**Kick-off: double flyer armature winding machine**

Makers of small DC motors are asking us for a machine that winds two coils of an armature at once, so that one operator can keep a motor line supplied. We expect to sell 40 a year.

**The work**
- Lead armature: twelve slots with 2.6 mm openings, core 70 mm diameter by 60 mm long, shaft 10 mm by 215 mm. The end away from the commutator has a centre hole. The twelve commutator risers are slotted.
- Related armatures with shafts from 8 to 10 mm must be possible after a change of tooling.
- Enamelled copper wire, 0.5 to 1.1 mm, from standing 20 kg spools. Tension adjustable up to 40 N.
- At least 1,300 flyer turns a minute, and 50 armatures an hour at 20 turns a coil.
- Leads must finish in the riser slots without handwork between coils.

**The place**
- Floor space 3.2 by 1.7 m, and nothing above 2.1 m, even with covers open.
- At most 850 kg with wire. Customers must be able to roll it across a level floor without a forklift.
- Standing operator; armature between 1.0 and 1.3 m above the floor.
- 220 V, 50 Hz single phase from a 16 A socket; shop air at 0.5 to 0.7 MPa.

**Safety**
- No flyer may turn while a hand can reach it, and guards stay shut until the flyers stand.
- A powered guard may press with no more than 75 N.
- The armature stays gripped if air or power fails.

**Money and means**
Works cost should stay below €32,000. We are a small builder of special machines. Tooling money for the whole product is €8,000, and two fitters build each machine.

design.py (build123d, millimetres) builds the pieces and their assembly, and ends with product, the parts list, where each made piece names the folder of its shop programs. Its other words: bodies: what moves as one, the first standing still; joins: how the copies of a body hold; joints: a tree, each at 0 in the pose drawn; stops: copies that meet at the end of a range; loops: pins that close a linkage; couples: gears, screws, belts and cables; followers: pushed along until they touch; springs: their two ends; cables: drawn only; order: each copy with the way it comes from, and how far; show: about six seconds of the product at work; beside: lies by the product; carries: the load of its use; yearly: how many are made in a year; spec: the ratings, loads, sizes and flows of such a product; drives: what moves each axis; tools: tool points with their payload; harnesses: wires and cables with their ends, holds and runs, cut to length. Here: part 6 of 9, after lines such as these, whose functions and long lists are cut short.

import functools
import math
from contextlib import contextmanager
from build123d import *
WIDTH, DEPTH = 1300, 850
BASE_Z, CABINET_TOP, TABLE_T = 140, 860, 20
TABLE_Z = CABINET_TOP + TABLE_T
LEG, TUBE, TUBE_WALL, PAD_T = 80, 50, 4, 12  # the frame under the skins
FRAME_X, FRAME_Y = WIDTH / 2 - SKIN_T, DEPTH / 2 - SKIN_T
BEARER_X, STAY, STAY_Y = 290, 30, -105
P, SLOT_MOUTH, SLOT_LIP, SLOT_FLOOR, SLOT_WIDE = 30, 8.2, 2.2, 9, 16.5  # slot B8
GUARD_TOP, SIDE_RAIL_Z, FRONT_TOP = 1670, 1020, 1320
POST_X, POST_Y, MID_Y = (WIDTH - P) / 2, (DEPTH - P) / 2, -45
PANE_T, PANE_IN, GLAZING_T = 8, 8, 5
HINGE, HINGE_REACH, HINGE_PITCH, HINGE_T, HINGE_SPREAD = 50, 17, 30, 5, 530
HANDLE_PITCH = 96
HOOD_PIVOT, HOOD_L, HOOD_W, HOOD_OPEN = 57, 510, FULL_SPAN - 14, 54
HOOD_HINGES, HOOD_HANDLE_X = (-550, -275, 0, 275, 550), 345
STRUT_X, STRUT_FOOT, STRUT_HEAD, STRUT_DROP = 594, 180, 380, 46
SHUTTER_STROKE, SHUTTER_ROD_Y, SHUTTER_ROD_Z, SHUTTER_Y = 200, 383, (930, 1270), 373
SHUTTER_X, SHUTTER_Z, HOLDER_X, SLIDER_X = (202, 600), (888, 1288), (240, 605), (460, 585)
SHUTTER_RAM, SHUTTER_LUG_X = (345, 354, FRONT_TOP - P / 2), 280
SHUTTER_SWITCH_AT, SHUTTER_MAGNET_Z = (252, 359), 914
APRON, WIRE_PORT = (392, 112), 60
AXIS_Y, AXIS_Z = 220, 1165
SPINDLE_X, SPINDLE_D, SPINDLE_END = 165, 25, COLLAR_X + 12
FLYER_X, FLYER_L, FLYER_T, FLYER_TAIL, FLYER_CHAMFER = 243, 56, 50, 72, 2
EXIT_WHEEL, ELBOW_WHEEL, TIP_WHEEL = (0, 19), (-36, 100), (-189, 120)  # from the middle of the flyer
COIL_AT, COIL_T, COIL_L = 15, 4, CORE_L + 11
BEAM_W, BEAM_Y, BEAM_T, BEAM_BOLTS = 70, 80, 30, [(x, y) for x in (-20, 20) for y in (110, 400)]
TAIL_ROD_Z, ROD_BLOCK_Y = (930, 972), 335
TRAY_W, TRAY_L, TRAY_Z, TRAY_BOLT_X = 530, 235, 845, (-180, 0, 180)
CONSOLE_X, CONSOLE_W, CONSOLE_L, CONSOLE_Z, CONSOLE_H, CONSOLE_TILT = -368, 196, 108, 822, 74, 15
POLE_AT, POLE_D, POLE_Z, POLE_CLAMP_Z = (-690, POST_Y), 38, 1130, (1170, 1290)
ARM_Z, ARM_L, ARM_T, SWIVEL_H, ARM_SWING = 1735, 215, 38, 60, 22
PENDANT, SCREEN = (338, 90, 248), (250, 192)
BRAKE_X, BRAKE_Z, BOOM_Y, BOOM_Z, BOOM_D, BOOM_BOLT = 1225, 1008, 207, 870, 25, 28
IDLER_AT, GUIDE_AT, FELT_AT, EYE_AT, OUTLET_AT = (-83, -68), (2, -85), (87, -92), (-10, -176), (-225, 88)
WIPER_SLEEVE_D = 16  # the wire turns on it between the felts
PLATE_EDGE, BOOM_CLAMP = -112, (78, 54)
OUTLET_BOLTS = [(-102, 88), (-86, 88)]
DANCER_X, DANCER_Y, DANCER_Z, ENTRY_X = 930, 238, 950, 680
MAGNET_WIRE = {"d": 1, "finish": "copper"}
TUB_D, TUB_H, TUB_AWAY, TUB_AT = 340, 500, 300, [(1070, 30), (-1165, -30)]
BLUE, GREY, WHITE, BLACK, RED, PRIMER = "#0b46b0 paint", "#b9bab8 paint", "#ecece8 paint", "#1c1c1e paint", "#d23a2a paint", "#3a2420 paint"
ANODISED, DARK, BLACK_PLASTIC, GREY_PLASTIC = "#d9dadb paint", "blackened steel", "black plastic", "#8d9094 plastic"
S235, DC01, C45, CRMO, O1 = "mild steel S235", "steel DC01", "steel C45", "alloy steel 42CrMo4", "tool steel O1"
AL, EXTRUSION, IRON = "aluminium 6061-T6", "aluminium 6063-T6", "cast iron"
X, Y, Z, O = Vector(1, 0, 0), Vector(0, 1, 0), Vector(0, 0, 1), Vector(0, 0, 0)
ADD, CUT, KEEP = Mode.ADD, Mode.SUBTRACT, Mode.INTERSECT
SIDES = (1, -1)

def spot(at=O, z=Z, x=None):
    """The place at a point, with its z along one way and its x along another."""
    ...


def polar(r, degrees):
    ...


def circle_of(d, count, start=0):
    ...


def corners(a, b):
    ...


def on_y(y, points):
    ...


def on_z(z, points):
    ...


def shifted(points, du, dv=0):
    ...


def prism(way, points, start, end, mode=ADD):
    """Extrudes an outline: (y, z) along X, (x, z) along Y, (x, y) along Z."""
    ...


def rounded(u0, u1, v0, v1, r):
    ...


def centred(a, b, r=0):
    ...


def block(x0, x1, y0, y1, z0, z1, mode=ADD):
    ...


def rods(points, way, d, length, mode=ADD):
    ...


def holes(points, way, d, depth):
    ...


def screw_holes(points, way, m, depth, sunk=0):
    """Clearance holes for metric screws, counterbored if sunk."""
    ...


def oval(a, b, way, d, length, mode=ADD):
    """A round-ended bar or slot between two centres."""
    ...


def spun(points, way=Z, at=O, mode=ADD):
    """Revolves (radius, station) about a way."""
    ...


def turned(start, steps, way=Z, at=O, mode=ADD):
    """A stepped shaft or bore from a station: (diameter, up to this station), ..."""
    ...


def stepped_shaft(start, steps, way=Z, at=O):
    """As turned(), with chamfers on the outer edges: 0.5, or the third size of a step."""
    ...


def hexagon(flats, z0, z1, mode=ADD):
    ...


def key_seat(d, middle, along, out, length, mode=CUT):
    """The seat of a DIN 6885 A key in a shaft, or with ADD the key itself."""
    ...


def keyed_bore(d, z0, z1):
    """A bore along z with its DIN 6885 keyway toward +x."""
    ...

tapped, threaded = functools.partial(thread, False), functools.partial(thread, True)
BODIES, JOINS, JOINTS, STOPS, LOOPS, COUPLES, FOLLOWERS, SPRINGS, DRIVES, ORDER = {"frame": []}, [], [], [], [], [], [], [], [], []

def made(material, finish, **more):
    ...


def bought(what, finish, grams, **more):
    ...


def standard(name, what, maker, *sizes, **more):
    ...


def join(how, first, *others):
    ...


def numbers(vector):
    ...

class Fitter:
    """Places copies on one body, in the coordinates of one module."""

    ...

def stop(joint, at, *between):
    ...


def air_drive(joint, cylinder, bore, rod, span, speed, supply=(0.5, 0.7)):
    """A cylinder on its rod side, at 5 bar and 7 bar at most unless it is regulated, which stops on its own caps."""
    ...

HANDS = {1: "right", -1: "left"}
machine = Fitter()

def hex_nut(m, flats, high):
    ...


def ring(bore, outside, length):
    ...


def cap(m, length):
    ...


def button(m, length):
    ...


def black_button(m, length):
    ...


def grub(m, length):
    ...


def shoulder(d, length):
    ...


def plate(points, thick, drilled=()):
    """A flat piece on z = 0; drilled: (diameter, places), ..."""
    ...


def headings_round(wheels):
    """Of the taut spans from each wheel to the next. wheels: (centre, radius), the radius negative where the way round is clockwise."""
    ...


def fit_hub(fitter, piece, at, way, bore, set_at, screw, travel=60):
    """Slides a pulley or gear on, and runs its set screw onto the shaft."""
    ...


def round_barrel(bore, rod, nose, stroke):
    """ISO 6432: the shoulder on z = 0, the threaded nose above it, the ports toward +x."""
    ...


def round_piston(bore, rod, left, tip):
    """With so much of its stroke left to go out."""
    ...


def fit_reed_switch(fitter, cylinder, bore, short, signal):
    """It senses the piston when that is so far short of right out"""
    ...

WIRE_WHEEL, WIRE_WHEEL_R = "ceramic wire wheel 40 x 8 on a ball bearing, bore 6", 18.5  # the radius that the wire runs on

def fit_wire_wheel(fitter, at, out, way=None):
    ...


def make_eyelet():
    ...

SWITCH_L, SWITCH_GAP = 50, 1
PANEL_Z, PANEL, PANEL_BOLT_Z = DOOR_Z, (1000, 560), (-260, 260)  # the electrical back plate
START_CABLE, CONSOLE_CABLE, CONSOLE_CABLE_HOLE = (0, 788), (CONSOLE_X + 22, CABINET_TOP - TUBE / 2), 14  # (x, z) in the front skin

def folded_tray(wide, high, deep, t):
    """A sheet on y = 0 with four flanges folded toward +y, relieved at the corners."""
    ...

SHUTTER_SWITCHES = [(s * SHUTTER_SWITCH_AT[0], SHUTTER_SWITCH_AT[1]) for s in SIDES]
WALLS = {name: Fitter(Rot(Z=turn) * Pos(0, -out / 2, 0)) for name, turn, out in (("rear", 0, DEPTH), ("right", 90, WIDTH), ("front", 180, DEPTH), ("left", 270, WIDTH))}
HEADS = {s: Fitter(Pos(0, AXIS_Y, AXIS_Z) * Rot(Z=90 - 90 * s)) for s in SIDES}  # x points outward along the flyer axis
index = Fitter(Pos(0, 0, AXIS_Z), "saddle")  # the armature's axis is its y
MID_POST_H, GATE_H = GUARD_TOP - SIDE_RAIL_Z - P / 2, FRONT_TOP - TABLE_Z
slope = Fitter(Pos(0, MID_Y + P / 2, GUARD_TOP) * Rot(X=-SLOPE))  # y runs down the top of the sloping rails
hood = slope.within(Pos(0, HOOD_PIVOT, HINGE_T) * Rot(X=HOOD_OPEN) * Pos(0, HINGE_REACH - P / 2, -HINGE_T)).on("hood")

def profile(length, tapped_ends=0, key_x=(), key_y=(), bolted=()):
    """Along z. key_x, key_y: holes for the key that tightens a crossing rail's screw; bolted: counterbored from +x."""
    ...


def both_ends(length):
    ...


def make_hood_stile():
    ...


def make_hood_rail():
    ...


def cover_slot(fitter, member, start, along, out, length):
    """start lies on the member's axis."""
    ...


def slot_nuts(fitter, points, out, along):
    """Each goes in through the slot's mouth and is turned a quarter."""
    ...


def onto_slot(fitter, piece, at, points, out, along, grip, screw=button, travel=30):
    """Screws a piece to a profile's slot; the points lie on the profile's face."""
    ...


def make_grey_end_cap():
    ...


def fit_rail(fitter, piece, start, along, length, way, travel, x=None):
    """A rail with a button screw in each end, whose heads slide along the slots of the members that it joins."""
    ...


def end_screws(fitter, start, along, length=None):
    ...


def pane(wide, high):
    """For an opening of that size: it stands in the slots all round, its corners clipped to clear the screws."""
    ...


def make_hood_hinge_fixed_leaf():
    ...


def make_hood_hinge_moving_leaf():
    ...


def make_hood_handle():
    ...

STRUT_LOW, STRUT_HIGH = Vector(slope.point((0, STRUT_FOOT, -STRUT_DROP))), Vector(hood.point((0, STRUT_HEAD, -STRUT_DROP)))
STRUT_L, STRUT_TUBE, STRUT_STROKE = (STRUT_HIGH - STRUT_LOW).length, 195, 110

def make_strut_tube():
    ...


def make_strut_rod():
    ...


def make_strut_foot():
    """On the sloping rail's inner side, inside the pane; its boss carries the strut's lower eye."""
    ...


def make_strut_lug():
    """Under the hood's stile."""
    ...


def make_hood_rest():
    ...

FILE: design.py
def fit_hood():
    stile_x, span, pin = (HOOD_W - P) / 2, HOOD_W - 2 * P, P / 2 - HINGE_REACH
    rests = [onto_slot(machine, make_hood_rest, at := (s * 560, POST_Y, FRONT_TOP), [at], Z, X, 3) for s in SIDES]
    fixed = [(x, HOOD_PIVOT - HINGE_REACH, 0) for x in HOOD_HINGES]
    moving = [(x, P / 2, 0) for x, _, _ in fixed]
    slot_nuts(slope, fixed, Z, X)
    for s in SIDES:
        foot = Vector(s * (POST_X - P / 2), STRUT_FOOT, -P / 2)
        onto_slot(slope, make_strut_foot, spot(foot, X * -s, Y * s), [foot + Y * 18 * t for t in SIDES], X * -s, Y, 3)
    seat = Vector(POST_X - P / 2, HOOD_SWITCH_Y, -P / 2)
    onto_slot(slope, make_hood_switch, spot(seat, -X, Y), [seat + Y * HOOD_SWITCH_BOLT * t for t in SIDES], -X, Y, 3)
    with slope.aside("hood", Z):
        hood.put(make_hood_rail, spot(start := (-span / 2, P / 2, -P / 2), X))
        end_screws(hood, start, X, span)
        stiles = [hood.put(make_hood_stile, spot((s * stile_x, 0, -P / 2), Y), Y) for s in SIDES]
        hood.put(make_hood_pane, (-span / 2, P, -P / 2), Y, HOOD_L)
        lip = fit_rail(hood, make_hood_rail, (-span / 2, HOOD_L - P / 2, -P / 2), X, span, Y, 60)
        for s, stile in zip(SIDES, stiles):
            grip, lug = Vector(s * HOOD_HANDLE_X, HOOD_L - P / 2, 0), Vector(s * stile_x, STRUT_HEAD, -P)
            onto_slot(hood, make_hood_handle, grip, [grip + X * t * HANDLE_PITCH / 2 for t in SIDES], Z, X, 5, cap)
            join("press", hood.put(make_grey_end_cap, spot((s * stile_x, HOOD_L, -P / 2), Y), Y, 20), stile)
            onto_slot(hood, make_strut_lug, spot(lug, -Z, X * s), [lug + Y * 22 * t for t in SIDES], -Z, Y, 3)
        onto_slot(hood, make_hood_striker, spot(at := (stile_x, HOOD_SWITCH_Y - HOOD_PIVOT + pin, -P), -Z), [at], -Z, Y, 3)
        onto_slot(hood, make_hood_apron, spot((0, HOOD_L, -P / 2), Y), [(x, HOOD_L, -P / 2) for x in APRON_BOLTS], Y, X, GLAZING_T)
        slot_nuts(hood, moving, Z, X)
        for x in HOOD_HINGES:
            hood.step([slope.place(make_hood_hinge_fixed_leaf, spot((x, HOOD_PIVOT, 0), Z, Y)), hood.place(make_hood_hinge_moving_leaf, spot((x, pin, 0), Z, Y))], Z)
        hood.screws(black_button(5, 12), [Vector(p) + Z * HINGE_T for p in moving], -Z)
    slope.screws(black_button(5, 12), [Vector(p) + Z * HINGE_T for p in fixed], -Z)
    down = (STRUT_LOW - STRUT_HIGH).normalized()
    for s in SIDES:
        tube, rod, low, high = f"{HANDS[s]} strut", f"{HANDS[s]} strut rod", STRUT_LOW + X * s * STRUT_X, STRUT_HIGH + X * s * STRUT_X
        strut = machine.step([machine.on(tube).place(make_strut_tube, spot(high, down, X)), machine.on(rod).place(make_strut_rod, spot(low, -down, X))], X * -s, 30)
        for body, eye in (("frame", low), ("hood", high)):
            machine.on(body).screws(shoulder(8, 10), [eye - X * s * 5.9], X * s)
        machine.on("hood").joint(tube, "hinge", tube, high, X)
        machine.on(tube).joint(rod, "slide", rod, high + down * (STRUT_TUBE - 5), -down, (0, STRUT_STROKE))
        LOOPS.append({"between": [rod, "frame"], "at": numbers(low), "axis": numbers(X)})
    slope.joint("hood", "hinge", "hood", (0, HOOD_PIVOT, HINGE_T), X, (-HOOD_OPEN, 0), holds_by=strut)
    JOINTS.insert(0, JOINTS.pop())
    stop("hood", -HOOD_OPEN, lip, rests[0])
    stop("hood", 0, *strut)


@made("PC", "clear")
def make_hood_pane():
    return pane(HOOD_W - 2 * P, HOOD_L - 2 * P)


HOOD_SWITCH_Y, HOOD_SWITCH_L, HOOD_SWITCH_BOLT, APRON_BOLTS = 300, 80, 48, (-150, 150)
HOOD_SWITCH_LEAD = (-HOOD_SWITCH_L / 2, 50, 6.5)


@made("PC", "clear")
def make_hood_apron():
    """On the hood's lip; with the hood down it leans in between the gate posts and laps the shutters' top edges"""
    return plate(rounded(-APRON[0] / 2, APRON[0] / 2, -12, APRON[1] - 12, 6), GLAZING_T, [(6, [(x, 0) for x in APRON_BOLTS])])


@bought("guard locking switch with holding electromagnet 500 N on its bracket, 24 V 6 W, two coded contacts, with lead", GREY_PLASTIC, 280)
def make_hood_switch():
    """On the sloping rail; it holds the shut hood down until the flyers stand"""
    half = HOOD_SWITCH_L / 2
    with BuildPart() as part:
        prism(Z, rounded(-half - 16, half + 16, -10, 58, 3), 0, 3)
        prism(Z, rounded(-half, half, P / 2 + 3.1, 58, 3), 3, 15)
        screw_holes([X * s * HOOD_SWITCH_BOLT for s in SIDES], Z, 5, 3)
    return part.part


@bought("coded armature plate for the hood's locking switch, with a tongue for slot 8", "zinc steel", 60, material=S235)
def make_hood_striker():
    with BuildPart() as part:
        prism(Z, rounded(-12, 18.5, -HOOD_SWITCH_L / 2, HOOD_SWITCH_L / 2, 3), 0, 3)
        for s in SIDES:
            oval(Y * s * 16, Y * s * 32, -Z, 8, 2)
        screw_holes([O], Z, 5, 3)
    return part.part


# ---- shutters, which close the loading gap while the flyers turn
SHUTTER_CYLINDER = "round air cylinder ISO 6432, 16 x 200, magnetic piston, with speed controls"
LUG_DROPS, SLIDER_BOLT = (52, 66), 10
SHUTTER_BOLTS = [(x, z + SLIDER_BOLT) for x in SLIDER_X for z in SHUTTER_ROD_Z] + [(SHUTTER_LUG_X, SHUTTER_RAM[2] - dz) for dz in LUG_DROPS]


@made("PC", "clear")
def make_shutter():
    """Shut, the two stand 4 apart; their edges are notched round the tailstock's beam, guide rods and centre."""
    (x0, x1), (z0, z1), middle = SHUTTER_X, SHUTTER_Z, SHUTTER_STROKE - SHUTTER_X[0]
    beam_x, beam_z = middle + BEAM_W / 2 + 11, TABLE_Z + BEAM_T + 3 - z0
    shape = [(0, beam_z, 2), (beam_x, beam_z, 4), (beam_x, 0, 4), *rounded(0, x1 - x0, 0, z1 - z0, 4)[1:]]
    return plate(shape, GLAZING_T, [(4.5, shifted(SHUTTER_BOLTS, -x0, -z0)), (20, [(middle, z - z0) for z in TAIL_ROD_Z]), (24, [(middle, AXIS_Z - z0)])])


@bought("coded magnetic safety switch M12 x 50, two contacts, with lead", "steel", 35, threads=threaded(12, [O], Z, SWITCH_L, 1))
def make_shutter_switch():
    return ring(0, 12, SWITCH_L)


@bought("coded magnet for the shutter's safety switch", GREY_PLASTIC, 30)
def make_shutter_magnet():
    """On the shutter's back, under the screw of the leading slider"""
    with BuildPart() as part:
        prism(Y, rounded(-16, 16, SHUTTER_MAGNET_Z - SHUTTER_BOLTS[0][1], 7, 3), -15, 0)
        screw_holes([Y * -15], Y, 4, 15, 6)
    return part.part


@made(AL, "aluminium")
def make_rod_holder():
    """On the back of a rail, z toward the machine; the rod passes 35 from the slot."""
    reach, stand = SHUTTER_ROD_Z[0] - TABLE_Z - P / 2, POST_Y - P / 2 - SHUTTER_ROD_Y
    with BuildPart() as part:
        prism(X, [(-10, 0), (reach + 12, 0), (reach + 12, stand + 8), (12, stand + 8), (12, 9), (-10, 9)], -8, 8)
        screw_holes([O], Z, 5, 9)
        holes([(-8, reach, stand)], X, 10, 16)
        holes([(0, reach, stand)], Y, 4, 12)
    return part.part


@made("hardened shaft steel", "chrome")
def make_shutter_rod():
    return ring(0, 10, HOLDER_X[1] - HOLDER_X[0] + 16)


@made("acetal (POM)", "#55575c plastic")
def make_shutter_slider():
    with BuildPart() as part:
        block(-12, 12, SHUTTER_Y - SHUTTER_ROD_Y, 10, -16, 16)
        holes([X * -12], X, 10.1, 24)
        holes([(0, 10, SLIDER_BOLT)], -Y, 4, 20)
    return part.part


@made(AL, "aluminium")
def make_shutter_lug():
    with BuildPart() as part:
        face = SHUTTER_Y - GLAZING_T - SHUTTER_RAM[1]
        block(-8, 8, -8, face, -LUG_DROPS[1] - 8, 9)
        holes([X * -8], X, 6, 16)
        holes([(0, face, -dz) for dz in LUG_DROPS], -Y, 4, 14)
    return part.part


@made(AL, "aluminium")
def make_shutter_bracket():
    """An angle on the back of the front rail; the cylinder's M16 nose slides into its fork."""
    back = POST_Y - P / 2 - SHUTTER_RAM[1]
    with BuildPart() as part:
        prism(Z, [(-6, -13), (0, -13), (0, back), (-46, back), (-46, back - 5), (-6, back - 5, 5.5)], -13, 13)
        oval(O, Y * -20, -X, 16.2, 6, CUT)
        screw_holes([(-x, back, 0) for x in (22, 38)], -Y, 5, 5)
    return part.part


@bought(SHUTTER_CYLINDER, "steel", 140, threads=threaded(16, [O], Z, 18, 1.5))
def make_shutter_cylinder():
    return round_barrel(16, 6, 16, SHUTTER_STROKE)


@bought(SHUTTER_CYLINDER, "chrome", 65, threads=threaded(6, [Z * (SHUTTER_RAM[0] - SHUTTER_LUG_X + 6)], -Z, 16))
def make_shutter_piston():
    return round_piston(16, 6, SHUTTER_STROKE, SHUTTER_RAM[0] - SHUTTER_LUG_X + 6)


def fit_shutters():
    m, back = machine, POST_Y - P / 2
    for s in SIDES:
        name, out = f"{HANDS[s]} shutter", X * s
        leaf = m.on(name)
        slots = (TABLE_Z + P / 2, FRONT_TOP - P / 2)
        seats = [Vector(s * x, back, slot) for slot in slots for x in HOLDER_X]
        slot_nuts(m, seats, -Y, X)
        m.put(make_shutter_switch, spot((*SHUTTER_SWITCHES[s < 0], SHUTTER_MAGNET_Z - 2), -Z), Z, 25)
        m.put(standard("Thin nut M12x1", "ISO4035 M12x1", hex_nut, 12, 18, 6), (*SHUTTER_SWITCHES[s < 0], TABLE_Z), Z, 40)
        with m.aside(name, [Y * -3, Z * GATE_H]):
            leaf.put(make_shutter, spot((s * SHUTTER_X[0], SHUTTER_Y - GLAZING_T * (s < 0), SHUTTER_Z[0]), Y * -s, out))
            leaf.each(make_shutter_slider, [(s * x, SHUTTER_ROD_Y, z) for x in SLIDER_X for z in SHUTTER_ROD_Z], Y)
            first, *others = [Vector(s * x, SHUTTER_Y - GLAZING_T, z) for x, z in SHUTTER_BOLTS[:-2]]
            leaf.screws(button(4, 16), others, Y)
            leaf.put(make_shutter_magnet, first, -Y)
            leaf.screws(cap(4, 25), [first - Y * 9], Y)
            for z, slot, up in zip(SHUTTER_ROD_Z, slots, SIDES):
                m.put(make_shutter_rod, spot((s * (HOLDER_X[0] - 8), SHUTTER_ROD_Y, z), out), -out, 200)
                for x, way in zip(HOLDER_X, (-out, out)):
                    m.put(make_rod_holder, spot((s * x, back, slot), -Y, X * up), way, 30)
                m.screws(grub(4, 5), [(s * HOLDER_X[1], SHUTTER_ROD_Y, z + up * 10)], Z * -up)  # the rod floats in its other holder
        m.screws(button(5, 16), [seat - Y * 9 for seat in seats], Y, Y * -20)
        nose = Vector(s * SHUTTER_RAM[0], *SHUTTER_RAM[1:])
        onto_slot(m, make_shutter_bracket, spot(nose, Z * s, out), [(nose.X - s * x, back, nose.Z) for x in (22, 38)], -Y, X, 5)
        cylinder = m.unit(make_shutter_cylinder, make_shutter_piston, spot(nose, -out, -Y), -Y, 40, name)
        m.put(standard("Thin nut M16x1.5", "ISO4035 M16x1.5", hex_nut, 16, 24, 8), spot(nose - out * 6, -out), -out, 70)
        leaf.put(make_shutter_lug, (s * SHUTTER_LUG_X, *SHUTTER_RAM[1:]), -out, 20)
        leaf.screws(button(4, 16), [(s * x, SHUTTER_Y, z) for x, z in SHUTTER_BOLTS[-2:]], -Y, out * -100)
        m.joint(name, "slide", name, (s * SLIDER_X[0], SHUTTER_ROD_Y, SHUTTER_ROD_Z[1]), -out, (0, SHUTTER_STROKE))
        air_drive(name, cylinder, 16, 6, (0, SHUTTER_STROKE), 300, (0.4, 0.4))
        pipe_shutter(s, cylinder[0])


# ======================================================================================================================
# The operator's place: tray, console and touch panel on a swivel arm
# ======================================================================================================================
TRAY_SPAN = TRAY_W - 2 * P


@made(EXTRUSION, ANODISED)
def make_tray_back():
    return profile(TRAY_SPAN, 2, bolted=[x + TRAY_SPAN / 2 for x in TRAY_BOLT_X])


@made(EXTRUSION, ANODISED)
def make_tray_front():
    return profile(TRAY_SPAN, 2)


@made(EXTRUSION, ANODISED)
def make_tray_side():
    return profile(TRAY_L, 0, both_ends(TRAY_L))


@made("PP", "#2fc9b4 plastic")
def make_tray_board():
    return pane(TRAY_SPAN, TRAY_L - 2 * P)


def fit_tray():
    t = machine.within(Pos(0, DEPTH / 2, TRAY_Z))
    fit_rail(t, make_tray_back, (-TRAY_SPAN / 2, P / 2, 0), X, TRAY_SPAN, Y, 60, Y)
    t.screws(button(6, 30), [(x, P - 12.5, 0) for x in TRAY_BOLT_X], -Y)
    roots = [X * s * (TRAY_W - P) / 2 for s in SIDES]
    sides = t.each(make_tray_side, [spot(root, Y) for root in roots], Y)
    t.put(make_tray_board, (-TRAY_SPAN / 2, P, 0), Y, TRAY_L)
    start = (-TRAY_SPAN / 2, TRAY_L - P / 2, 0)
    cover_slot(t, fit_rail(t, make_tray_front, start, X, TRAY_SPAN, Y, 60), start, X, Y, TRAY_SPAN)
    for side, root in zip(sides, roots):
        cover_slot(t, side, root, Y, Z, TRAY_L)
        join("press", t.put(make_grey_end_cap, spot(root + Y * TRAY_L, Y), Y, 20), side)


CONSOLE_SLANT = CONSOLE_L / math.cos(math.radians(CONSOLE_TILT))
CONSOLE_FACE = Pos(0, 0, CONSOLE_H) * Rot(X=-CONSOLE_TILT) * Pos(0, CONSOLE_SLANT / 2, 0)
CONSOLE_SCREWS = corners(CONSOLE_W - 14, CONSOLE_SLANT - 24)
STOP_AT, CONSOLE_EARTH, BUTTONS_AT = (48, 0), (-34, 12), [(-4, -22), (-4, 22), (-54, -22), (-54, 22)]


@made(AL, BLACK)
def make_console_case():
    with BuildPart() as part:
        prism(X, [(0, 0), (CONSOLE_L, 0), (CONSOLE_L, CONSOLE_H - CONSOLE_L * math.tan(math.radians(CONSOLE_TILT))), (0, CONSOLE_H)], -CONSOLE_W / 2, CONSOLE_W / 2)
        prism(Z, rounded(14 - CONSOLE_W / 2, CONSOLE_W / 2 - 14, 6, CONSOLE_L - 5, 10.5), 3, CONSOLE_H, CUT)
        holes([(CONSOLE_CABLE[0] - CONSOLE_X, 0, CONSOLE_CABLE[1] - CONSOLE_Z)], Y, CONSOLE_CABLE_HOLE, 6)
        screw_holes([(s * 70, 0, 18) for s in SIDES], Y, 6, 6)
        holes(on_y(0, [CONSOLE_EARTH]), Y, 4, 6)
        holes([(CONSOLE_FACE * Pos(*p)).position for p in CONSOLE_SCREWS], -CONSOLE_FACE.z_axis.direction, 4, 12)
    return part.part


@made("aluminium 5052-H32", WHITE)
def make_console_plate():
    return plate(centred(CONSOLE_W + 4, CONSOLE_SLANT, 4), 3, [(22.5, [STOP_AT] + BUTTONS_AT), (4.5, CONSOLE_SCREWS)])  # 22 holes


def panel_device(head):
    """A 22 device; its ring nut draws it onto the panel."""
    with BuildPart() as part:
        spun([(0, -40), (11, -40), (11, 0), *head])
    return part.part


def lock_nut(m, pitch):
    return standard(f"Lock nut M{m}x{pitch}", f"panel lock nut M{m}x{pitch}", hex_nut, m, m + 4, 5, finish="zinc steel", material="brass", threads=tapped(m, [O], Z, 5, pitch))


@bought("emergency stop button 22, mushroom 40, 2 NC", "#d3202c plastic", 55, threads=threaded(22, [O], -Z, 40, 1))
def make_emergency_stop():
    return panel_device([(15, 0), (15, 10), (10, 10), (10, 18), (20, 18), (20, 30, 7), (0, 32)])


@bought("push button 22, flush, 1 NO", "#c9ccd0 plastic", 30, threads=threaded(22, [O], -Z, 40, 1))
def make_push_button():
    return panel_device([(14.5, 0), (14.5, 9, 2), (11, 9), (11, 7), (0, 7)])


def fit_console():
    c = machine.within(Pos(CONSOLE_X, DEPTH / 2, CONSOLE_Z))
    pads = [mount("Table-1", (CONSOLE_CABLE[0], y, CABINET_TOP), -Z, -Y) for y in (250, 70)]
    fit_bush(machine, "Apron rail-1", (CONSOLE_CABLE[0], FRAME_Y, CONSOLE_CABLE[1]), Y, CONSOLE_CABLE_HOLE, 11, TUBE + 2, 17)
    c.put(make_console_case, O, Y)
    screw, = c.screws(cap(4, 6), on_y(7, [CONSOLE_EARTH]), -Y)
    c.screws(cap(6, 16), [(s * 70, 6, 18) for s in SIDES], -Y)
    face = c.within(CONSOLE_FACE)
    with face.aside("console plate", Z):
        face.put(make_console_plate)
        face.put(make_emergency_stop, (*STOP_AT, 3), Z)
        face.each(make_push_button, on_z(3, BUTTONS_AT), Z)
        face.each(lock_nut(22, 1), on_z(-5, [STOP_AT] + BUTTONS_AT), -Z)
    face.screws(black_button(4, 12), on_z(3, CONSOLE_SCREWS), -Z)
    lay_console_cable(pads, screw)


SWIVEL, SWIVEL_BOLTS = "hollow friction swivel 64 for pendant arms", circle_of(52, 3, 30)
NECK_BOLTS, CASE_BOLTS = [(x, ARM_L - y) for x, y in SWIVEL_BOLTS], [(-y, x) for x, y in SWIVEL_BOLTS]
POLE_L = ARM_Z - SWIVEL_H - POLE_Z
POLE_OUT = -POLE_AT[0] - WIDTH / 2
SCREEN_CUT, SCREEN_SCREWS = (SCREEN[0] - 26, SCREEN[1] - 26), corners(SCREEN[0] - 12, SCREEN[1] - 12)
LID_SCREWS, PENDANT_STUD_AT = [(s * PENDANT[0] / 2, t * 90) for s in SIDES for t in SIDES], (-145, 2, 40)


@bought(SWIVEL, BLACK, 210, threads=tapped(5, on_z(0, SWIVEL_BOLTS), Z, 14))
def make_swivel_cup():
    with BuildPart() as part:
        turned(0, [(64, 18), (54, SWIVEL_H - 18.1)])
        turned(0, [(26, 15), (40.1, SWIVEL_H)], mode=CUT)
        holes(on_z(0, SWIVEL_BOLTS), Z, 5, 14)
    return part.part


@bought(SWIVEL, BLACK, 170, threads=tapped(5, on_z(SWIVEL_H, SWIVEL_BOLTS), -Z, 14))
def make_swivel_stem():
    with BuildPart() as part:
        turned(15, [(40, SWIVEL_H - 18), (64, SWIVEL_H)])
        holes([O], Z, 26, SWIVEL_H)
        holes(on_z(SWIVEL_H, SWIVEL_BOLTS), -Z, 5, 14)
    return part.part


@made(S235, WHITE)
def make_pendant_pole():
    return ring(POLE_D - 6, POLE_D, POLE_L - 6)


@made(S235, WHITE)
def make_pole_flange():
    with BuildPart() as part:
        add(ring(26, 64, 6))
        screw_holes(on_z(0, SWIVEL_BOLTS), Z, 5, 6)
    return part.part


@made(AL, BLACK)
def make_pole_clamp():
    with BuildPart() as part:
        prism(Z, [(POLE_OUT, -15), (POLE_OUT, 15), (15, 28, 10), (-28, 28, 22), (-28, -28, 22), (15, -28, 10)], -16, 16)
        block(POLE_OUT - 9, POLE_OUT, -15, 15, -36, 36)
        holes([Z * -16], Z, POLE_D, 32)
        holes([O], -X, 8, 29)
        screw_holes([(POLE_OUT, 0, s * 27) for s in SIDES], -X, 5, 9)
    return part.part


@made(AL, WHITE)
def make_pendant_arm():
    """A channel in its underside takes the panel's cable from swivel to swivel."""
    with BuildPart() as part:
        prism(Z, rounded(-36, 36, -40, ARM_L + 40, 14), 0, ARM_T)
        fillet(part.faces().sort_by(Axis.Z)[-1].edges(), 5)
        oval(O, Y * ARM_L, Z, 24, ARM_T - 8, CUT)
        screw_holes(on_z(ARM_T, SWIVEL_BOLTS + NECK_BOLTS), -Z, 5, ARM_T, 8)
    return part.part


@made(DC01, WHITE)
def make_pendant_case():
    with BuildPart() as part:
        folded_tray(PENDANT[0], PENDANT[2], PENDANT[1], 2)
        prism(Y, centred(*SCREEN_CUT), 0, 2, CUT)
        screw_holes(on_y(0, SCREEN_SCREWS), Y, 4, 2)
        top = Vector(0, PENDANT[1] / 2, PENDANT[2] / 2)
        holes([top], -Z, 26, 2)
        screw_holes([top + Vector(*p) for p in CASE_BOLTS], -Z, 5, 2)
        for x, z in LID_SCREWS:
            screw_holes([(x - 2, PENDANT[1] - 12, z)], X, 4, 4)
    return part.part


@made(DC01, WHITE)
def make_pendant_lid():
    a = PENDANT[0] / 2 - 2
    with BuildPart() as part:
        prism(Z, [(-a, -20), (-a, 0, 4), (a, 0, 4), (a, -20), (a - 2, -20), (a - 2, -2, 2), (2 - a, -2, 2), (2 - a, -20)], 2.5 - PENDANT[2] / 2, PENDANT[2] / 2 - 2.5)
        holes([(-a, -12, z) for _, z in LID_SCREWS[:2]], X, 4, 2 * a)
    return part.part


TOUCH_PANEL = "colour touch panel 10 inch, 24 V 8 W"


@bought(TOUCH_PANEL, GREY_PLASTIC, 880, threads=tapped(4, on_y(0, SCREEN_SCREWS), -Y, 5))
def make_touch_panel():
    with BuildPart() as part:
        prism(Y, centred(*SCREEN, 5), -6, 0)
        prism(Y, centred(SCREEN_CUT[0] - 1, SCREEN_CUT[1] - 1), 0, 34)
        block(-96, 96, -6, -5, -54, 54, CUT)
        block(-99, 99, -5, -3, -57, 57, CUT)
        holes(on_y(0, SCREEN_SCREWS), -Y, 4, 5)
    return part.part


@bought(TOUCH_PANEL, "#49e2e6 plastic", 120)
def make_touch_screen():
    with BuildPart() as part:
        block(-99, 99, -5, -3, -57, 57)
    return part.part


def fit_pendant():
    m = machine.within(Pos(*POLE_AT, 0))
    for z in POLE_CLAMP_Z:
        onto_slot(m, make_pole_clamp, Z * z, [(POLE_OUT, 0, z + s * 27) for s in SIDES], -X, Z, 9, cap)
    top = m.within(Pos(Z * (ARM_Z - SWIVEL_H)) * Rot(Z=ARM_SWING))
    with m.aside("pole", Z, 220):
        join("weld", pole := m.put(make_pendant_pole, Z * POLE_Z), flange := top.put(make_pole_flange, Z * -6, Z))
        fit_bush(top, flange, Z * -6, -Z, 26, 21, 6, 30, travel=POLE_L + 10)
        fit_bush(m, pole, Z * POLE_Z, -Z, POLE_D - 6, 12, 10, POLE_D - 0.5)
        shoulder_swivel = top.unit(make_swivel_cup, make_swivel_stem, O, Z, body="pendant arm")
        top.screws(cap(5, 16), on_z(-6, SWIVEL_BOLTS), Z)
    m.screws(grub(8, 8), [(-POLE_D / 2 - 8, 0, z) for z in POLE_CLAMP_Z], X)
    arm, case = top.on("pendant arm"), top.within(Pos(Y * ARM_L) * Rot(Z=90)).on("pendant")
    arm.put(make_pendant_arm, Z * SWIVEL_H, Z)
    arm.screws(cap(5, 40), on_z(SWIVEL_H + ARM_T - 8, SWIVEL_BOLTS), -Z)
    pad = mount("Pendant arm-1", arm.point((0, ARM_L / 2, SWIVEL_H + ARM_T - 8)), -Z, Vector(arm.way(-Y)), machine.on(arm.body))
    front = Vector(0, -PENDANT[1] / 2, -PENDANT[2] / 2)
    with m.aside("pendant", -Z):
        stud = weld_stud(case, case.put(make_pendant_case, front), front + Vector(PENDANT_STUD_AT), Y)
        neck = case.unit(make_swivel_cup, make_swivel_stem, Rot(Z=90), Z, body="pendant arm")
        case.screws(cap(5, 12), on_z(-2, CASE_BOLTS), Z)
        case.unit(make_touch_panel, make_touch_screen, front, -Y)
        case.screws(cap(4, 6), [front + Vector(x, 2, z) for x, z in SCREEN_SCREWS], -Y)
    arm.screws(cap(5, 40), on_z(SWIVEL_H + ARM_T - 8, NECK_BOLTS), -Z)
    lay_pendant_cable(pad, case, stud)
    case.put(make_pendant_lid, front + Y * PENDANT[1], Y)
    for s in SIDES:
        case.screws(button(4, 6), [front + Vector(x, PENDANT[1] - 12, z) for x, z in LID_SCREWS if x * s > 0], X * -s)
    top.joint("pendant arm", "hinge", "pendant arm", Z * 30, Z, (-25, 100), holds_by=shoulder_swivel)
    arm.joint("pendant", "hinge", "pendant", (0, ARM_L, 30), Z, (0, 90), holds_by=neck)


# ======================================================================================================================
# Wire supply: spool in a tub, felt wiper, hysteresis brake, air dancer, and a wheel that leads into the spindle
# ======================================================================================================================
PLATE_Y, PLATE_T = AXIS_Y + 5, 10
BOOM_V = BOOM_Z - BRAKE_Z
CLAMP_U = PLATE_EDGE + BOOM_CLAMP[0] / 2
BOOM_L = BRAKE_X + PLATE_EDGE + BOOM_CLAMP[0] - WIDTH / 2
CLAMP_BOLTS, BRAKE_BOLTS = [(0, s * 19.5) for s in SIDES], circle_of(60, 3, 90)
DANCER_STROKE, DANCER_OUT = 170, 20
WIRE_VEE, VEE_FLOOR, POST_THREAD = (42, 4), 0.5, threaded(6, [Z * -9], Z, 7)
DANCER_TIP = DANCER_Z - 12 - (BOOM_Z - 18)


@made(AL, BLACK)
def make_boom_socket():
    with BuildPart() as part:
        with BuildSketch() as foot:
            SlotCenterToCenter(2 * BOOM_BOLT, 20)
            Circle(20)
            fillet([corner for corner in foot.vertices() if 15 < abs(corner.X) < 19], 8.5)
        extrude(amount=12)
        rods([Z * 12], Z, 40, 48)
        holes([O], Z, BOOM_D, 60)
        screw_holes([X * s * BOOM_BOLT for s in SIDES], Z, 8, 12)
        holes([Z * z for z in (24, 46)], Y, 8, 21)
    return part.part


@made(C45, "chrome")
def make_boom():
    return ring(0, BOOM_D, BOOM_L)


@made(AL, BLACK)
def make_boom_clamp():
    with BuildPart() as part:
        prism(Y, centred(*BOOM_CLAMP, 3), BOOM_Y - PLATE_Y, PLATE_Y - BOOM_Y)
        holes([X * -BOOM_CLAMP[0] / 2], X, BOOM_D, BOOM_CLAMP[0])
        screw_holes(on_y(BOOM_Y - PLATE_Y, CLAMP_BOLTS), Y, 6, 40, 11)
        holes([X * s * 14 for s in SIDES], -Z, 8, 30)
    return part.part


@made(AL, "#c6c9cc paint")
def make_tensioner_plate():
    shape = [(PLATE_EDGE, 108, 4), (-30, 108, 90), (62, 38, 90), (115, -75, 60), (115, -187, 10), (PLATE_EDGE, -187, 10)]
    return plate(shape, PLATE_T, [(16, [(0, 0)]), (5.5, BRAKE_BOLTS), (6, [IDLER_AT, GUIDE_AT, FELT_AT, EYE_AT] + OUTLET_BOLTS + shifted(CLAMP_BOLTS, CLAMP_U, BOOM_V))])


BRAKE = "hysteresis brake 24 V 6 W, 2 N m"


@bought(BRAKE, BLACK, 2480, threads=tapped(5, on_z(0, BRAKE_BOLTS), -Z, 12))
def make_tension_brake():
    with BuildPart() as part:
        spun([(0, -58), (52, -58, 3), (52, 0, 1), (0, 0)])
        holes([O], -Z, 12.1, 40)
        holes(on_z(0, BRAKE_BOLTS), -Z, 5, 12)
    return part.part


@bought(BRAKE, "steel", 65)
def make_tension_brake_shaft():
    with BuildPart() as part:
        turned(-40, [(12, 32)])
        key_seat(12, Z * 22, Z, X, 14, ADD)
    return part.part


@made(AL, "aluminium")
def make_brake_wheel():
    """The wire grips in a vee of 60 degrees."""
    r, z = WIRE_VEE
    mouth, floor = (46 - r) * math.tan(math.radians(30)), r + VEE_FLOOR * math.cos(math.radians(30))
    with BuildPart() as part:
        spun([(0, 0), (14, 0), (14, 4), (38, 4), (38, 0), (46, 0), (46, z - mouth), (floor, z - VEE_FLOOR / 2), (floor, z + VEE_FLOOR / 2), (46, z + mouth), (46, 23, 4), (0, 23)])
        keyed_bore(12, 0, 23)
        spun([(0, 0), (3, 0), (3, 20), (3.5, 20.3), (3.5, 47), (0, 47)], -X, Z * 13, CUT)
    return part.part


@made(AL, BLACK)
def make_outlet_bar():
    """From its wheel toward the plate, which it laps from behind."""
    bolts = shifted(OUTLET_BOLTS, -OUTLET_AT[0], -OUTLET_AT[1])
    with BuildPart() as part:
        add(plate([(-17, -17, 16), (bolts[1][0] + 10, -17), (bolts[1][0] + 10, 17), (-17, 17, 16)], 2 * PLATE_T, [(6, [(0, 0)]), (6.6, bolts)]))
        block(PLATE_EDGE - OUTLET_AT[0] - 0.2, 200, -17, 17, 0, PLATE_T, CUT)
    return part.part


@made("felt", "#d8d4c4 plastic")
def make_felt_pad():
    return ring(WIPER_SLEEVE_D, 28, 5)


@bought("polished ceramic guide sleeve 16 x 6.2 x 8", "white plastic", 5, material="alumina")
def make_wiper_sleeve():
    return ring(6.2, WIPER_SLEEVE_D, 8)


@bought("knurled thumb screw DIN 464 M6 x 20", "steel", 28, threads=threaded(6, [O], -Z, 20))
def make_wiper_screw():
    with BuildPart() as part:
        turned(-20, [(6, 0), (22, 2), (12, 10), (24, 15)])
    return part.part


@made(C45, DARK, threads=POST_THREAD)
def make_eyelet_post():
    with BuildPart() as part:
        stepped_shaft(-9, [(6, -2, 0.75), (4.5, 0), (16, 14)])
        block(-10, 10, 4, 10, 0, 14, CUT)
        holes([(0, 4, 6)], -Y, 8, 14)
    return part.part


DANCER = "low-friction round air cylinder ISO 6432, 20 x 170, magnetic piston, non-rotating rod"


@bought(DANCER, "steel", 260, threads=threaded(22, [O], Z, 18, 1.5))
def make_dancer_cylinder():
    return round_barrel(20, 8, 22, DANCER_STROKE)


@bought(DANCER, "chrome", 110, threads=threaded(8, [Z * DANCER_TIP], -Z, 16))
def make_dancer_piston():
    return round_piston(20, 8, DANCER_STROKE - DANCER_OUT, DANCER_TIP)

@made(AL, BLACK)
def make_dancer_collar():
    with BuildPart() as part:
        prism(Z, rounded(-17, 17, -20, DANCER_Y - BOOM_Y + 18, 4), -18, 22)
        holes([X * -17], X, BOOM_D, 34)
        holes([(0, DANCER_Y - BOOM_Y, -18)], Z, 22, 40)
        holes([O], Z, 8, 22)
    return part.part


@made(AL, "aluminium")
def make_dancer_head():
    with BuildPart() as part:
        prism(Y, [(-9, -26), (9, -26), (9, 9, 8), (-9, 9, 8)], 0, DANCER_Y - PLATE_Y + 9)
        holes([O], Y, 6, 12)
        holes([(0, DANCER_Y - PLATE_Y, -26)], Z, 8, 18)
    return part.part


@made(AL, "aluminium")
def make_entry_bracket():
    top, out = AXIS_Z - WIRE_WHEEL_R - SIDE_RAIL_Z, ENTRY_X - WIDTH / 2
    with BuildPart() as part:
        prism(Y, [(0, -13), (18, -13), (out + 10, top + 10, 9), (out - 12, top + 10, 9), (0, 15)], -5, 5)
        block(0, 5, -25, 25, -13, 13)
        holes([(out, -5, top)], Y, 6, 10)
        screw_holes([Y * s * 16 for s in SIDES], X, 5, 5)
    return part.part


def fit_tensioner(s):
    out, m, name = X * s, machine, f"{HANDS[s]} dancer"
    root = Vector(s * WIDTH / 2, BOOM_Y, BOOM_Z)

    def at(place, y=0):
        return Vector(s * (BRAKE_X + place[0]), PLATE_Y + y, BRAKE_Z + place[1])
    m.put(make_boom_socket, spot(root, out, Y * s), out)
    m.screws(cap(8, 25), [root + out * 12 + Y * t * BOOM_BOLT for t in SIDES], -out)
    m.put(make_boom, spot(root, out), out, 80)
    m.screws(grub(8, 8), [root + out * x + Z * (BOOM_D / 2 + 8) for x in (24, 46)], -Z)
    m.put(make_dancer_collar, (s * DANCER_X, BOOM_Y, BOOM_Z), out, 300)
    m.screws(grub(8, 8), [(s * DANCER_X, BOOM_Y, BOOM_Z + BOOM_D / 2 + 8)], -Z)
    cylinder = m.unit(make_dancer_cylinder, make_dancer_piston, spot((s * DANCER_X, DANCER_Y, BOOM_Z - 18), Z, -out), -Z, 110, name)
    fit_reed_switch(m, cylinder[0], 20, DANCER_STROKE - 5, f"{HANDS[s]} wire broken")
    m.on(name).put(make_dancer_head, head := (s * DANCER_X, PLATE_Y, DANCER_Z), Z)
    fit_wire_wheel(m.on(name), head, -Y)
    wheel = m.on(f"{HANDS[s]} brake wheel")
    with m.aside(f"{HANDS[s]} tensioner", out, 100):
        face = m.put(make_tensioner_plate, spot(at((0, 0), PLATE_T * (s > 0)), Y * -s, out))
        m.put(make_boom_clamp, at((CLAMP_U, BOOM_V), BOOM_Y - PLATE_Y), -Y)
        m.screws(cap(6, 35), [at(p, 2 * (BOOM_Y - PLATE_Y) + 11) for p in shifted(CLAMP_BOLTS, CLAMP_U, BOOM_V)], Y)
        brake = m.unit(make_tension_brake, make_tension_brake_shaft, spot(at((0, 0), PLATE_T), -Y), Y, body=wheel.body)
        m.screws(button(5, 20), [at(p) for p in BRAKE_BOLTS], Y)
        fit_hub(wheel, make_brake_wheel, spot(at((0, 0), -1), -Y), -Y, 12, 13, (6, 10))
        m.put(make_outlet_bar, spot(at(OUTLET_AT), Y, out), Y)
        m.screws(cap(6, 20), [at(p, 2 * PLATE_T) for p in OUTLET_BOLTS], -Y)
        for place in (IDLER_AT, OUTLET_AT):
            fit_wire_wheel(m, at(place), -Y)
        join("glue", m.put(make_wiper_sleeve, spot(at(FELT_AT), -Y), -Y), face)
        for y in (0, -5):
            m.put(make_felt_pad, spot(at(FELT_AT, y), -Y), -Y)
        m.put(make_wiper_screw, spot(at(FELT_AT, -10), -Y), -Y)
        for place, coming in ((EYE_AT, -Z), (GUIDE_AT, out)):
            post = m.put(make_eyelet_post, spot(at(place), -Y, coming.cross(-Y)), -Y)
            join("glue", m.put(make_eyelet, spot(at(place, -6) + coming * 4, coming), coming, 20), post)
    m.screws(grub(8, 8), [at((CLAMP_U + t * 14, BOOM_V - BOOM_D / 2 - 8), BOOM_Y - PLATE_Y) for t in SIDES], Z)
    foot = Vector(s * WIDTH / 2, PLATE_Y + 5, SIDE_RAIL_Z)
    onto_slot(m, make_entry_bracket, spot(foot, Z, out), [foot + Y * t * 16 for t in SIDES], out, Y, 5)
    fit_wire_wheel(m, (s * ENTRY_X, PLATE_Y, AXIS_Z - WIRE_WHEEL_R), -Y)
    m.joint(wheel.body, "hinge", wheel.body, at((0, 0), 20), Y, holds_by=brake)
    m.joint(name, "slide", name, (s * DANCER_X, DANCER_Y, BOOM_Z - 18), Z, span := (-DANCER_OUT, DANCER_STROKE - DANCER_OUT))
    air_drive(name, cylinder, 20, 8, span, 500)
    pipe_dancer(s, cylinder[0])


def over_wheels(plane, wheels):
    """Points and headings of a taut wire in the plane z = 0 of a fitter.
    wheels: (body, centre, radius), the radius negative where the wire goes round clockwise and 0 where it only passes a point."""
    headings, through = headings_round([wheel[1:] for wheel in wheels]), []
    for (body, centre, r), coming, going in zip(wheels, headings[:1] + headings, headings + headings[-1:]):
        wrap = (going - coming) % math.copysign(360, r) if r else (going - coming + 180) % 360 - 180
        steps = math.ceil(abs(wrap) / 60)
        for heading in [coming + wrap * k / steps for k in range(steps + 1)] if r else [coming + wrap / 2]:
            through.append([body, plane.point(Vector(centre) + Vector(polar(r, heading - 90))), plane.way(polar(1, heading))])
    return through


def magnet_wire(s):
    """From the spool round the ceramic sleeve between the felts, over brake wheel and dancer into the hollow spindle, along the flyer's arm, and onto the coil."""
    side, (x, y), r = HANDS[s], TUB_AT[s < 0], WIRE_WHEEL_R
    eye, felt, idler, brake, outlet = shifted([EYE_AT, FELT_AT, IDLER_AT, (0, 0), OUTLET_AT], BRAKE_X, BRAKE_Z)
    rising = [[f"{side} tub", point, numbers(Z)] for point in ([x + s * 114, y, SPOOL_H], [x, y, TUB_H])]
    outside = over_wheels(Fitter(spot(Y * AXIS_Y, Y * -s, X * s)), [
        ("frame", (eye[0], eye[1] - 10), 0), ("frame", (eye[0] + 6, eye[1] + 8), -6), ("frame", felt, WIPER_SLEEVE_D / 2 + 0.6), ("frame", idler, -r), ("frame", brake, WIRE_VEE[0] + 1), ("frame", outlet, r),
        (f"{side} dancer", (DANCER_X, DANCER_Z), -r), ("frame", (ENTRY_X, AXIS_Z - r), r), (f"{side} quill", (SPINDLE_END + 2, AXIS_Z), 0)])
    flyer = f"{side} flyer"
    inside = over_wheels(HEADS[s].within(Rot(X=90 - 90 * s) * Pos(X * FLYER_X)), [
        (flyer, (FLYER_L, 0), 0), (flyer, EXIT_WHEEL, -r), (flyer, ELBOW_WHEEL, r), (flyer, TIP_WHEEL, r), ("collet", (COIL_AT - FLYER_X, (COIL_L + COIL_T) / 2), 0)])
    return {**MAGNET_WIRE, "through": rising + outside + inside}


def paying_out(turns):
    """How far the brake wheels have gone round after so many turns of the flyers."""
    degrees = turns * math.degrees(2 * (COIL_L + 2 * COIL_AT) / WIRE_VEE[0])
    return {f"{side} brake wheel": round(-s * degrees) for s, side in HANDS.items()}


TUB_T, SPOOL_H, SPOOL = 2, 280, "spool PT25 of enamelled copper wire 1.0, part used"


@made("PETG", "clear")
def make_tub_wall():
    return ring(TUB_D - 2 * TUB_T, TUB_D, TUB_H)


@made("PETG", "clear")
def make_tub_floor():
    return ring(0, TUB_D - 2 * TUB_T, 4)


@made("PP", "white plastic")
def make_tub_lid():
    with BuildPart() as part:
        turned(-4, [(TUB_D - 2 * TUB_T - 1, 0), (TUB_D, 2)])
        holes([Z * -4], Z, 30, 6)
    return part.part


@bought(SPOOL, "#4a5258 plastic", 900, prop=True)
def make_spool():
    with BuildPart() as part:
        spun([(20, 0), (120, 0), (120, 15), (65, 15), (55, SPOOL_H - 15), (112, SPOOL_H - 15), (112, SPOOL_H), (20, SPOOL_H)])
    return part.part


@bought(SPOOL, "#8a3a28 paint", 20000, prop=True)
def make_spool_wire():
    with BuildPart() as part:
        spun([(65, 15), (100, 15), (88, SPOOL_H - 15), (55, SPOOL_H - 15)])
    return part.part


def stand_tubs():
    for s, (x, y) in zip(SIDES, TUB_AT):
        t = machine.within(Pos(x, y, 0)).on(f"{HANDS[s]} tub")
        machine.joint(t.body, "slide", t.body, (x, y, 0), X * s, (0, TUB_AWAY), loose=True)
        floor = t.put(make_tub_floor, O, -Y)
        join("rests", t.unit(make_spool, make_spool_wire, Z * 4, Z)[0], floor)
        join("glue", t.put(make_tub_wall, O, [Z * 290, Y * -200]), floor)
    join("rests", machine.on("right tub").put(make_tub_lid, (*TUB_AT[0], TUB_H), Z, 20), "Tub wall-1")


# ======================================================================================================================
# Electrics and air in the cabinet: places on the back plate are (x, z) from its middle
# ======================================================================================================================
panel = machine.within(Pos(0, STAY_Y - STAY / 2 - 2.5, PANEL_Z))  # its face looks to the rear doors
SERVO_DRIVES = [("Winding drive", 1000, 75, 425), ("Laying drive", 400, 45, 330), ("Index drive", 400, 45, 262)]
DRIVE_Z, DIN_X, DIN_L, DIN_Z = 120, -170, 560, (114, -112)
DRIVE_SOCKETS, DRIVE_SUPPLY, DRIVE_STO = [(0, -175, z) for z in (-48, 0, 48)], (0, -34, -76), (0, -14, -76)  # motor, encoder, control; the terminals for mains and for safe torque off
DUCT_Z, DUCT_L, DUCT_PITCH, RISER_X = (230, -3, -236), 900, 30, 150
DUCTS = [(spot((-135, 0, DUCT_Z[0])), 630), (spot(Z * DUCT_Z[1]), DUCT_L), (spot(Z * DUCT_Z[2]), DUCT_L), (spot((RISER_X, 0, sum(DUCT_Z[:2]) / 2), -X, Z), 200)]
TIE_Z, LANE_X, LANE_PITCH, LANES = (190, -55, -266), 170, 11, {1: 6, -1: 8}  # rows of holes for the ties that hold the machine's cables on the plate's back
RAIL_GEAR = {  # what it is, width, height, depth, pitch of its terminals, grams, rail, place
    "Main breaker": ("circuit breaker 2-pole C16, 230 V", 36, 82, 70, 18, 230, 0, 70),
    "Fuse holder": ("fuse holder 10 x 38, 2 bridged ways, with fuses 10 A and 2 A", 36, 80, 62, 18, 120, 0, 25),
    "Contactor": ("contactor 18 A with mirror contact, coil 24 V", 45, 80, 88, 9, 360, 0, -30),
    "Power supply": ("power supply 230 V to 24 V 75 W for DIN rail", 40, 110, 100, 6, 480, 0, -90),
    "Safety relay": ("configurable safety relay 24 V: five two-channel inputs, feedback loop, instant, delayed and guard-locking outputs", 68, 100, 112, 3.5, 380, 0, -160),
    "Controller": ("PLC 24 V, 36 inputs, 24 outputs, 3 pulse axes, 2 outputs 0 to 10 V", 150, 90, 82, 3.8, 600, 0, -290),
    "Mains terminals": ("terminal block 4 mm2, a row of 21 ways with earth and jumper bars", 131, 48, 44, 6.2, 230, 1, 25),
    "Control terminals": ("terminal block 1.5 mm2, a row of 88 ways with jumper bars", 370, 48, 44, 4.2, 540, 1, -240),
}
RAIL_FACES = {  # toggles, windows and flaps on the fronts: x, z, width, height, and how far they stand out
    "Main breaker": [(0, -8, 30, 8, 9), (0, 14, 30, 8, -0.6)],
    "Fuse holder": [(x, z, 15, high, proud) for x in (-9, 9) for z, high, proud in ((0, 40, 2), (17, 6, 7))],
    "Contactor": [(0, 0, 30, 22, -2), (0, 0, 10, 8, 2)],
    "Power supply": [(0, z, 28, 3, -2) for z in range(-30, 31, 10)],
    "Safety relay": [(0, 0, 36, 50, -0.6), *((x, 14, 3, 3, 0.5) for x in (-10, 0, 10))],
    "Controller": [(0, z, 130, 8, -0.6) for z in (-22, 22)],
}
BOARD, BOARD_R, BOARD_T, BOARD_AT, BOARD_BOLTS, STANDOFF = (100, 70), 2, 1.6, (325, -120), corners(90, 60), (4.2, 10)
BOARD_TERMINALS = {"J1": (-25, 29), "J2": (-24, -29), "J3": (24, -29)}  # supply and set values, left brake, right brake
EDGE_TIES = (-30, 60, 150), (-10, 80, 170)  # along the plate's top: the small servos' power cables, their encoder cables
MAINS_PLUG_D, MAINS_PLUG_AT, CLINCH_HOLE = 40, (850, -500), 6.4
CABINET_STUD_AT, PLATE_STUD_AT, STUDS = (BEARER_X, 2.5, -298), (135, 0, -170), {}
ONE_COIL, TWO_COILS = ("on",), ("out", "in")  # a valve with two coils starts no stroke when its 24 V goes
VALVES = {"right dancer": ONE_COIL, "right shutter": TWO_COILS, "right quill": TWO_COILS, "upper gripper": TWO_COILS, "lower gripper": TWO_COILS, "shield": TWO_COILS,
          "release": ONE_COIL, "left quill": TWO_COILS, "left shutter": TWO_COILS, "left dancer": ONE_COIL}
VALVE_PITCH, VALVES_AT, AIR_UNIT_AT, GALLERIES = 23, (0, 60), (440, -120), (8, -10)
MANIFOLD_L = VALVE_PITCH * len(VALVES) + 32
VALVE_BOLTS, MANIFOLD_INLET, AIR_UNIT_PORT, DUMP_COIL = corners(MANIFOLD_L - 16, 40), (MANIFOLD_L / 2 + 20, 11, GALLERIES[0]), (44, 32), (-33, 18, -52)
VALVE_PORTS = {name: {letter: (VALVE_PITCH * ((len(VALVES) - 1) / 2 - k), 64, z) for letter, z in zip("AB", GALLERIES) if (name, letter) != ("release", "A")} for k, name in enumerate(VALVES)}
DUMP_X = AIR_UNIT_AT[0] + DUMP_COIL[0]
SENSOR_BOX_AT, SENSOR_BOX_L, SENSOR_BOLTS = (0, 185), 256, [(-120, 0), (120, 0)]
SENSOR_SOCKETS = [(99 - 18 * k, 23, 0) for k in range(12)]


def duct_bolts(length):
    return [X * s * (length / 2 - 50) for s in (*SIDES, 0)[:2 + (length == DUCT_L)]]


DUCT_BOLTS = [tuple((at * Pos(bolt)).position)[::2] for at, length in DUCTS for bolt in duct_bolts(length)]


@made("galvanised steel DX51D", "zinc steel")
def make_back_plate():
    small = [(DIN_X + s * (DIN_L / 2 - 10), z) for s in SIDES for z in DIN_Z] + DUCT_BOLTS + shifted(SENSOR_BOLTS, *SENSOR_BOX_AT)
    large = [(x, DRIVE_Z + s * 85) for *_, x in SERVO_DRIVES for s in SIDES] + shifted([(-36, 0), (36, 0)], *AIR_UNIT_AT)
    ties = [(s * (LANE_X + LANE_PITCH * k), z) for s in SIDES for k in range(LANES[s] + 1) for z in TIE_Z] + [(x + s * LANE_PITCH / 2, TIE_Z[2]) for x in (0, DUMP_X) for s in SIDES]
    ties += [(x, PANEL[1] / 2 - 12) for row in EDGE_TIES for x in row]
    return plate(centred(*PANEL, 5), 2.5, [(6.6, [(s * BEARER_X, z) for s in SIDES for z in PANEL_BOLT_Z]), (4, small), (5, large), (5.5, ties),
                                           (CLINCH_HOLE, shifted(VALVE_BOLTS, *VALVES_AT)), (STANDOFF[0], shifted(BOARD_BOLTS, *BOARD_AT))])


@made("FR4", "#1d6b3a plastic")
def make_brake_board():
    """Two current sinks: the controller's 0 to 10 V set 0 to 0.24 A in each tension brake"""
    return plate(centred(*BOARD, BOARD_R), BOARD_T, [(3.2, BOARD_BOLTS)])


def clinch_nut():
    with BuildPart() as part:
        turned(-0.9, [(CLINCH_HOLE, 0), (8.7, 2)])
        holes([Z * -1], Z, 5, 3)
    return part.part


@bought("passive sensor box 24 V, twelve sockets M8, with lead", BLACK_PLASTIC, 190)
def make_sensor_box():
    with BuildPart() as part:
        prism(Y, centred(SENSOR_BOX_L, 30, 4), 0, 6)
        prism(Y, centred(SENSOR_BOX_L - 30, 30, 4), 0, 20)
        rods(SENSOR_SOCKETS, -Y, 11, 3)
        rods([(-SENSOR_BOX_L / 2, 13, -9)], X, 11, 16)
        screw_holes(on_y(0, SENSOR_BOLTS), Y, 4, 6)
    return part.part


@bought("DIN rail 35 x 7.5, 560 long", "zinc steel", 190)
def make_din_rail():
    half = [(0, 13.5), (-6.5, 13.5), (-6.5, 17.5), (-7.5, 17.5), (-7.5, 12.5), (-1, 12.5)]
    with BuildPart() as part:
        prism(X, half + [(u, -v) for u, v in reversed(half)], -DIN_L / 2, DIN_L / 2)
        screw_holes([X * s * (DIN_L / 2 - 10) for s in SIDES], -Y, 4, 1)
    return part.part


def wiring_duct(length):
    """Along x, open toward -y; the tips of its fingers are beaded for the lid."""
    half = [(0, 15), (-44, 15), (-44, 13.4), (-48, 13.4), (-48, 14), (-50, 14), (-50, 12.4), (-43, 12.4), (-42, 13.5), (-2, 13.5)]
    with BuildPart() as part:
        prism(X, half + [(u, -v) for u, v in reversed(half)], -length / 2, length / 2)
        with Locations(Y * -30), GridLocations(DUCT_PITCH, 0, length // DUCT_PITCH - 1, 1):
            Box(16, 44, 32, mode=CUT)
        screw_holes(duct_bolts(length), -Y, 4, 2)
    return part.part


def duct_lid(length):
    half = [(-51, 15), (-45, 15), (-45, 14.2), (-48, 13.5), (-48, 14), (-50, 14)]
    with BuildPart() as part:
        prism(X, half + [(u, -v) for u, v in reversed(half)], -length / 2, length / 2)
    return part.part


@bought("earth stud M6 x 16 for welding, with nut and lock washer", "brass", 8, material=S235)
def make_earth_stud():
    with BuildPart() as part:
        turned(0, [(13, 3), (6, 19)])
        hexagon(10, 5, 10)
    return part.part
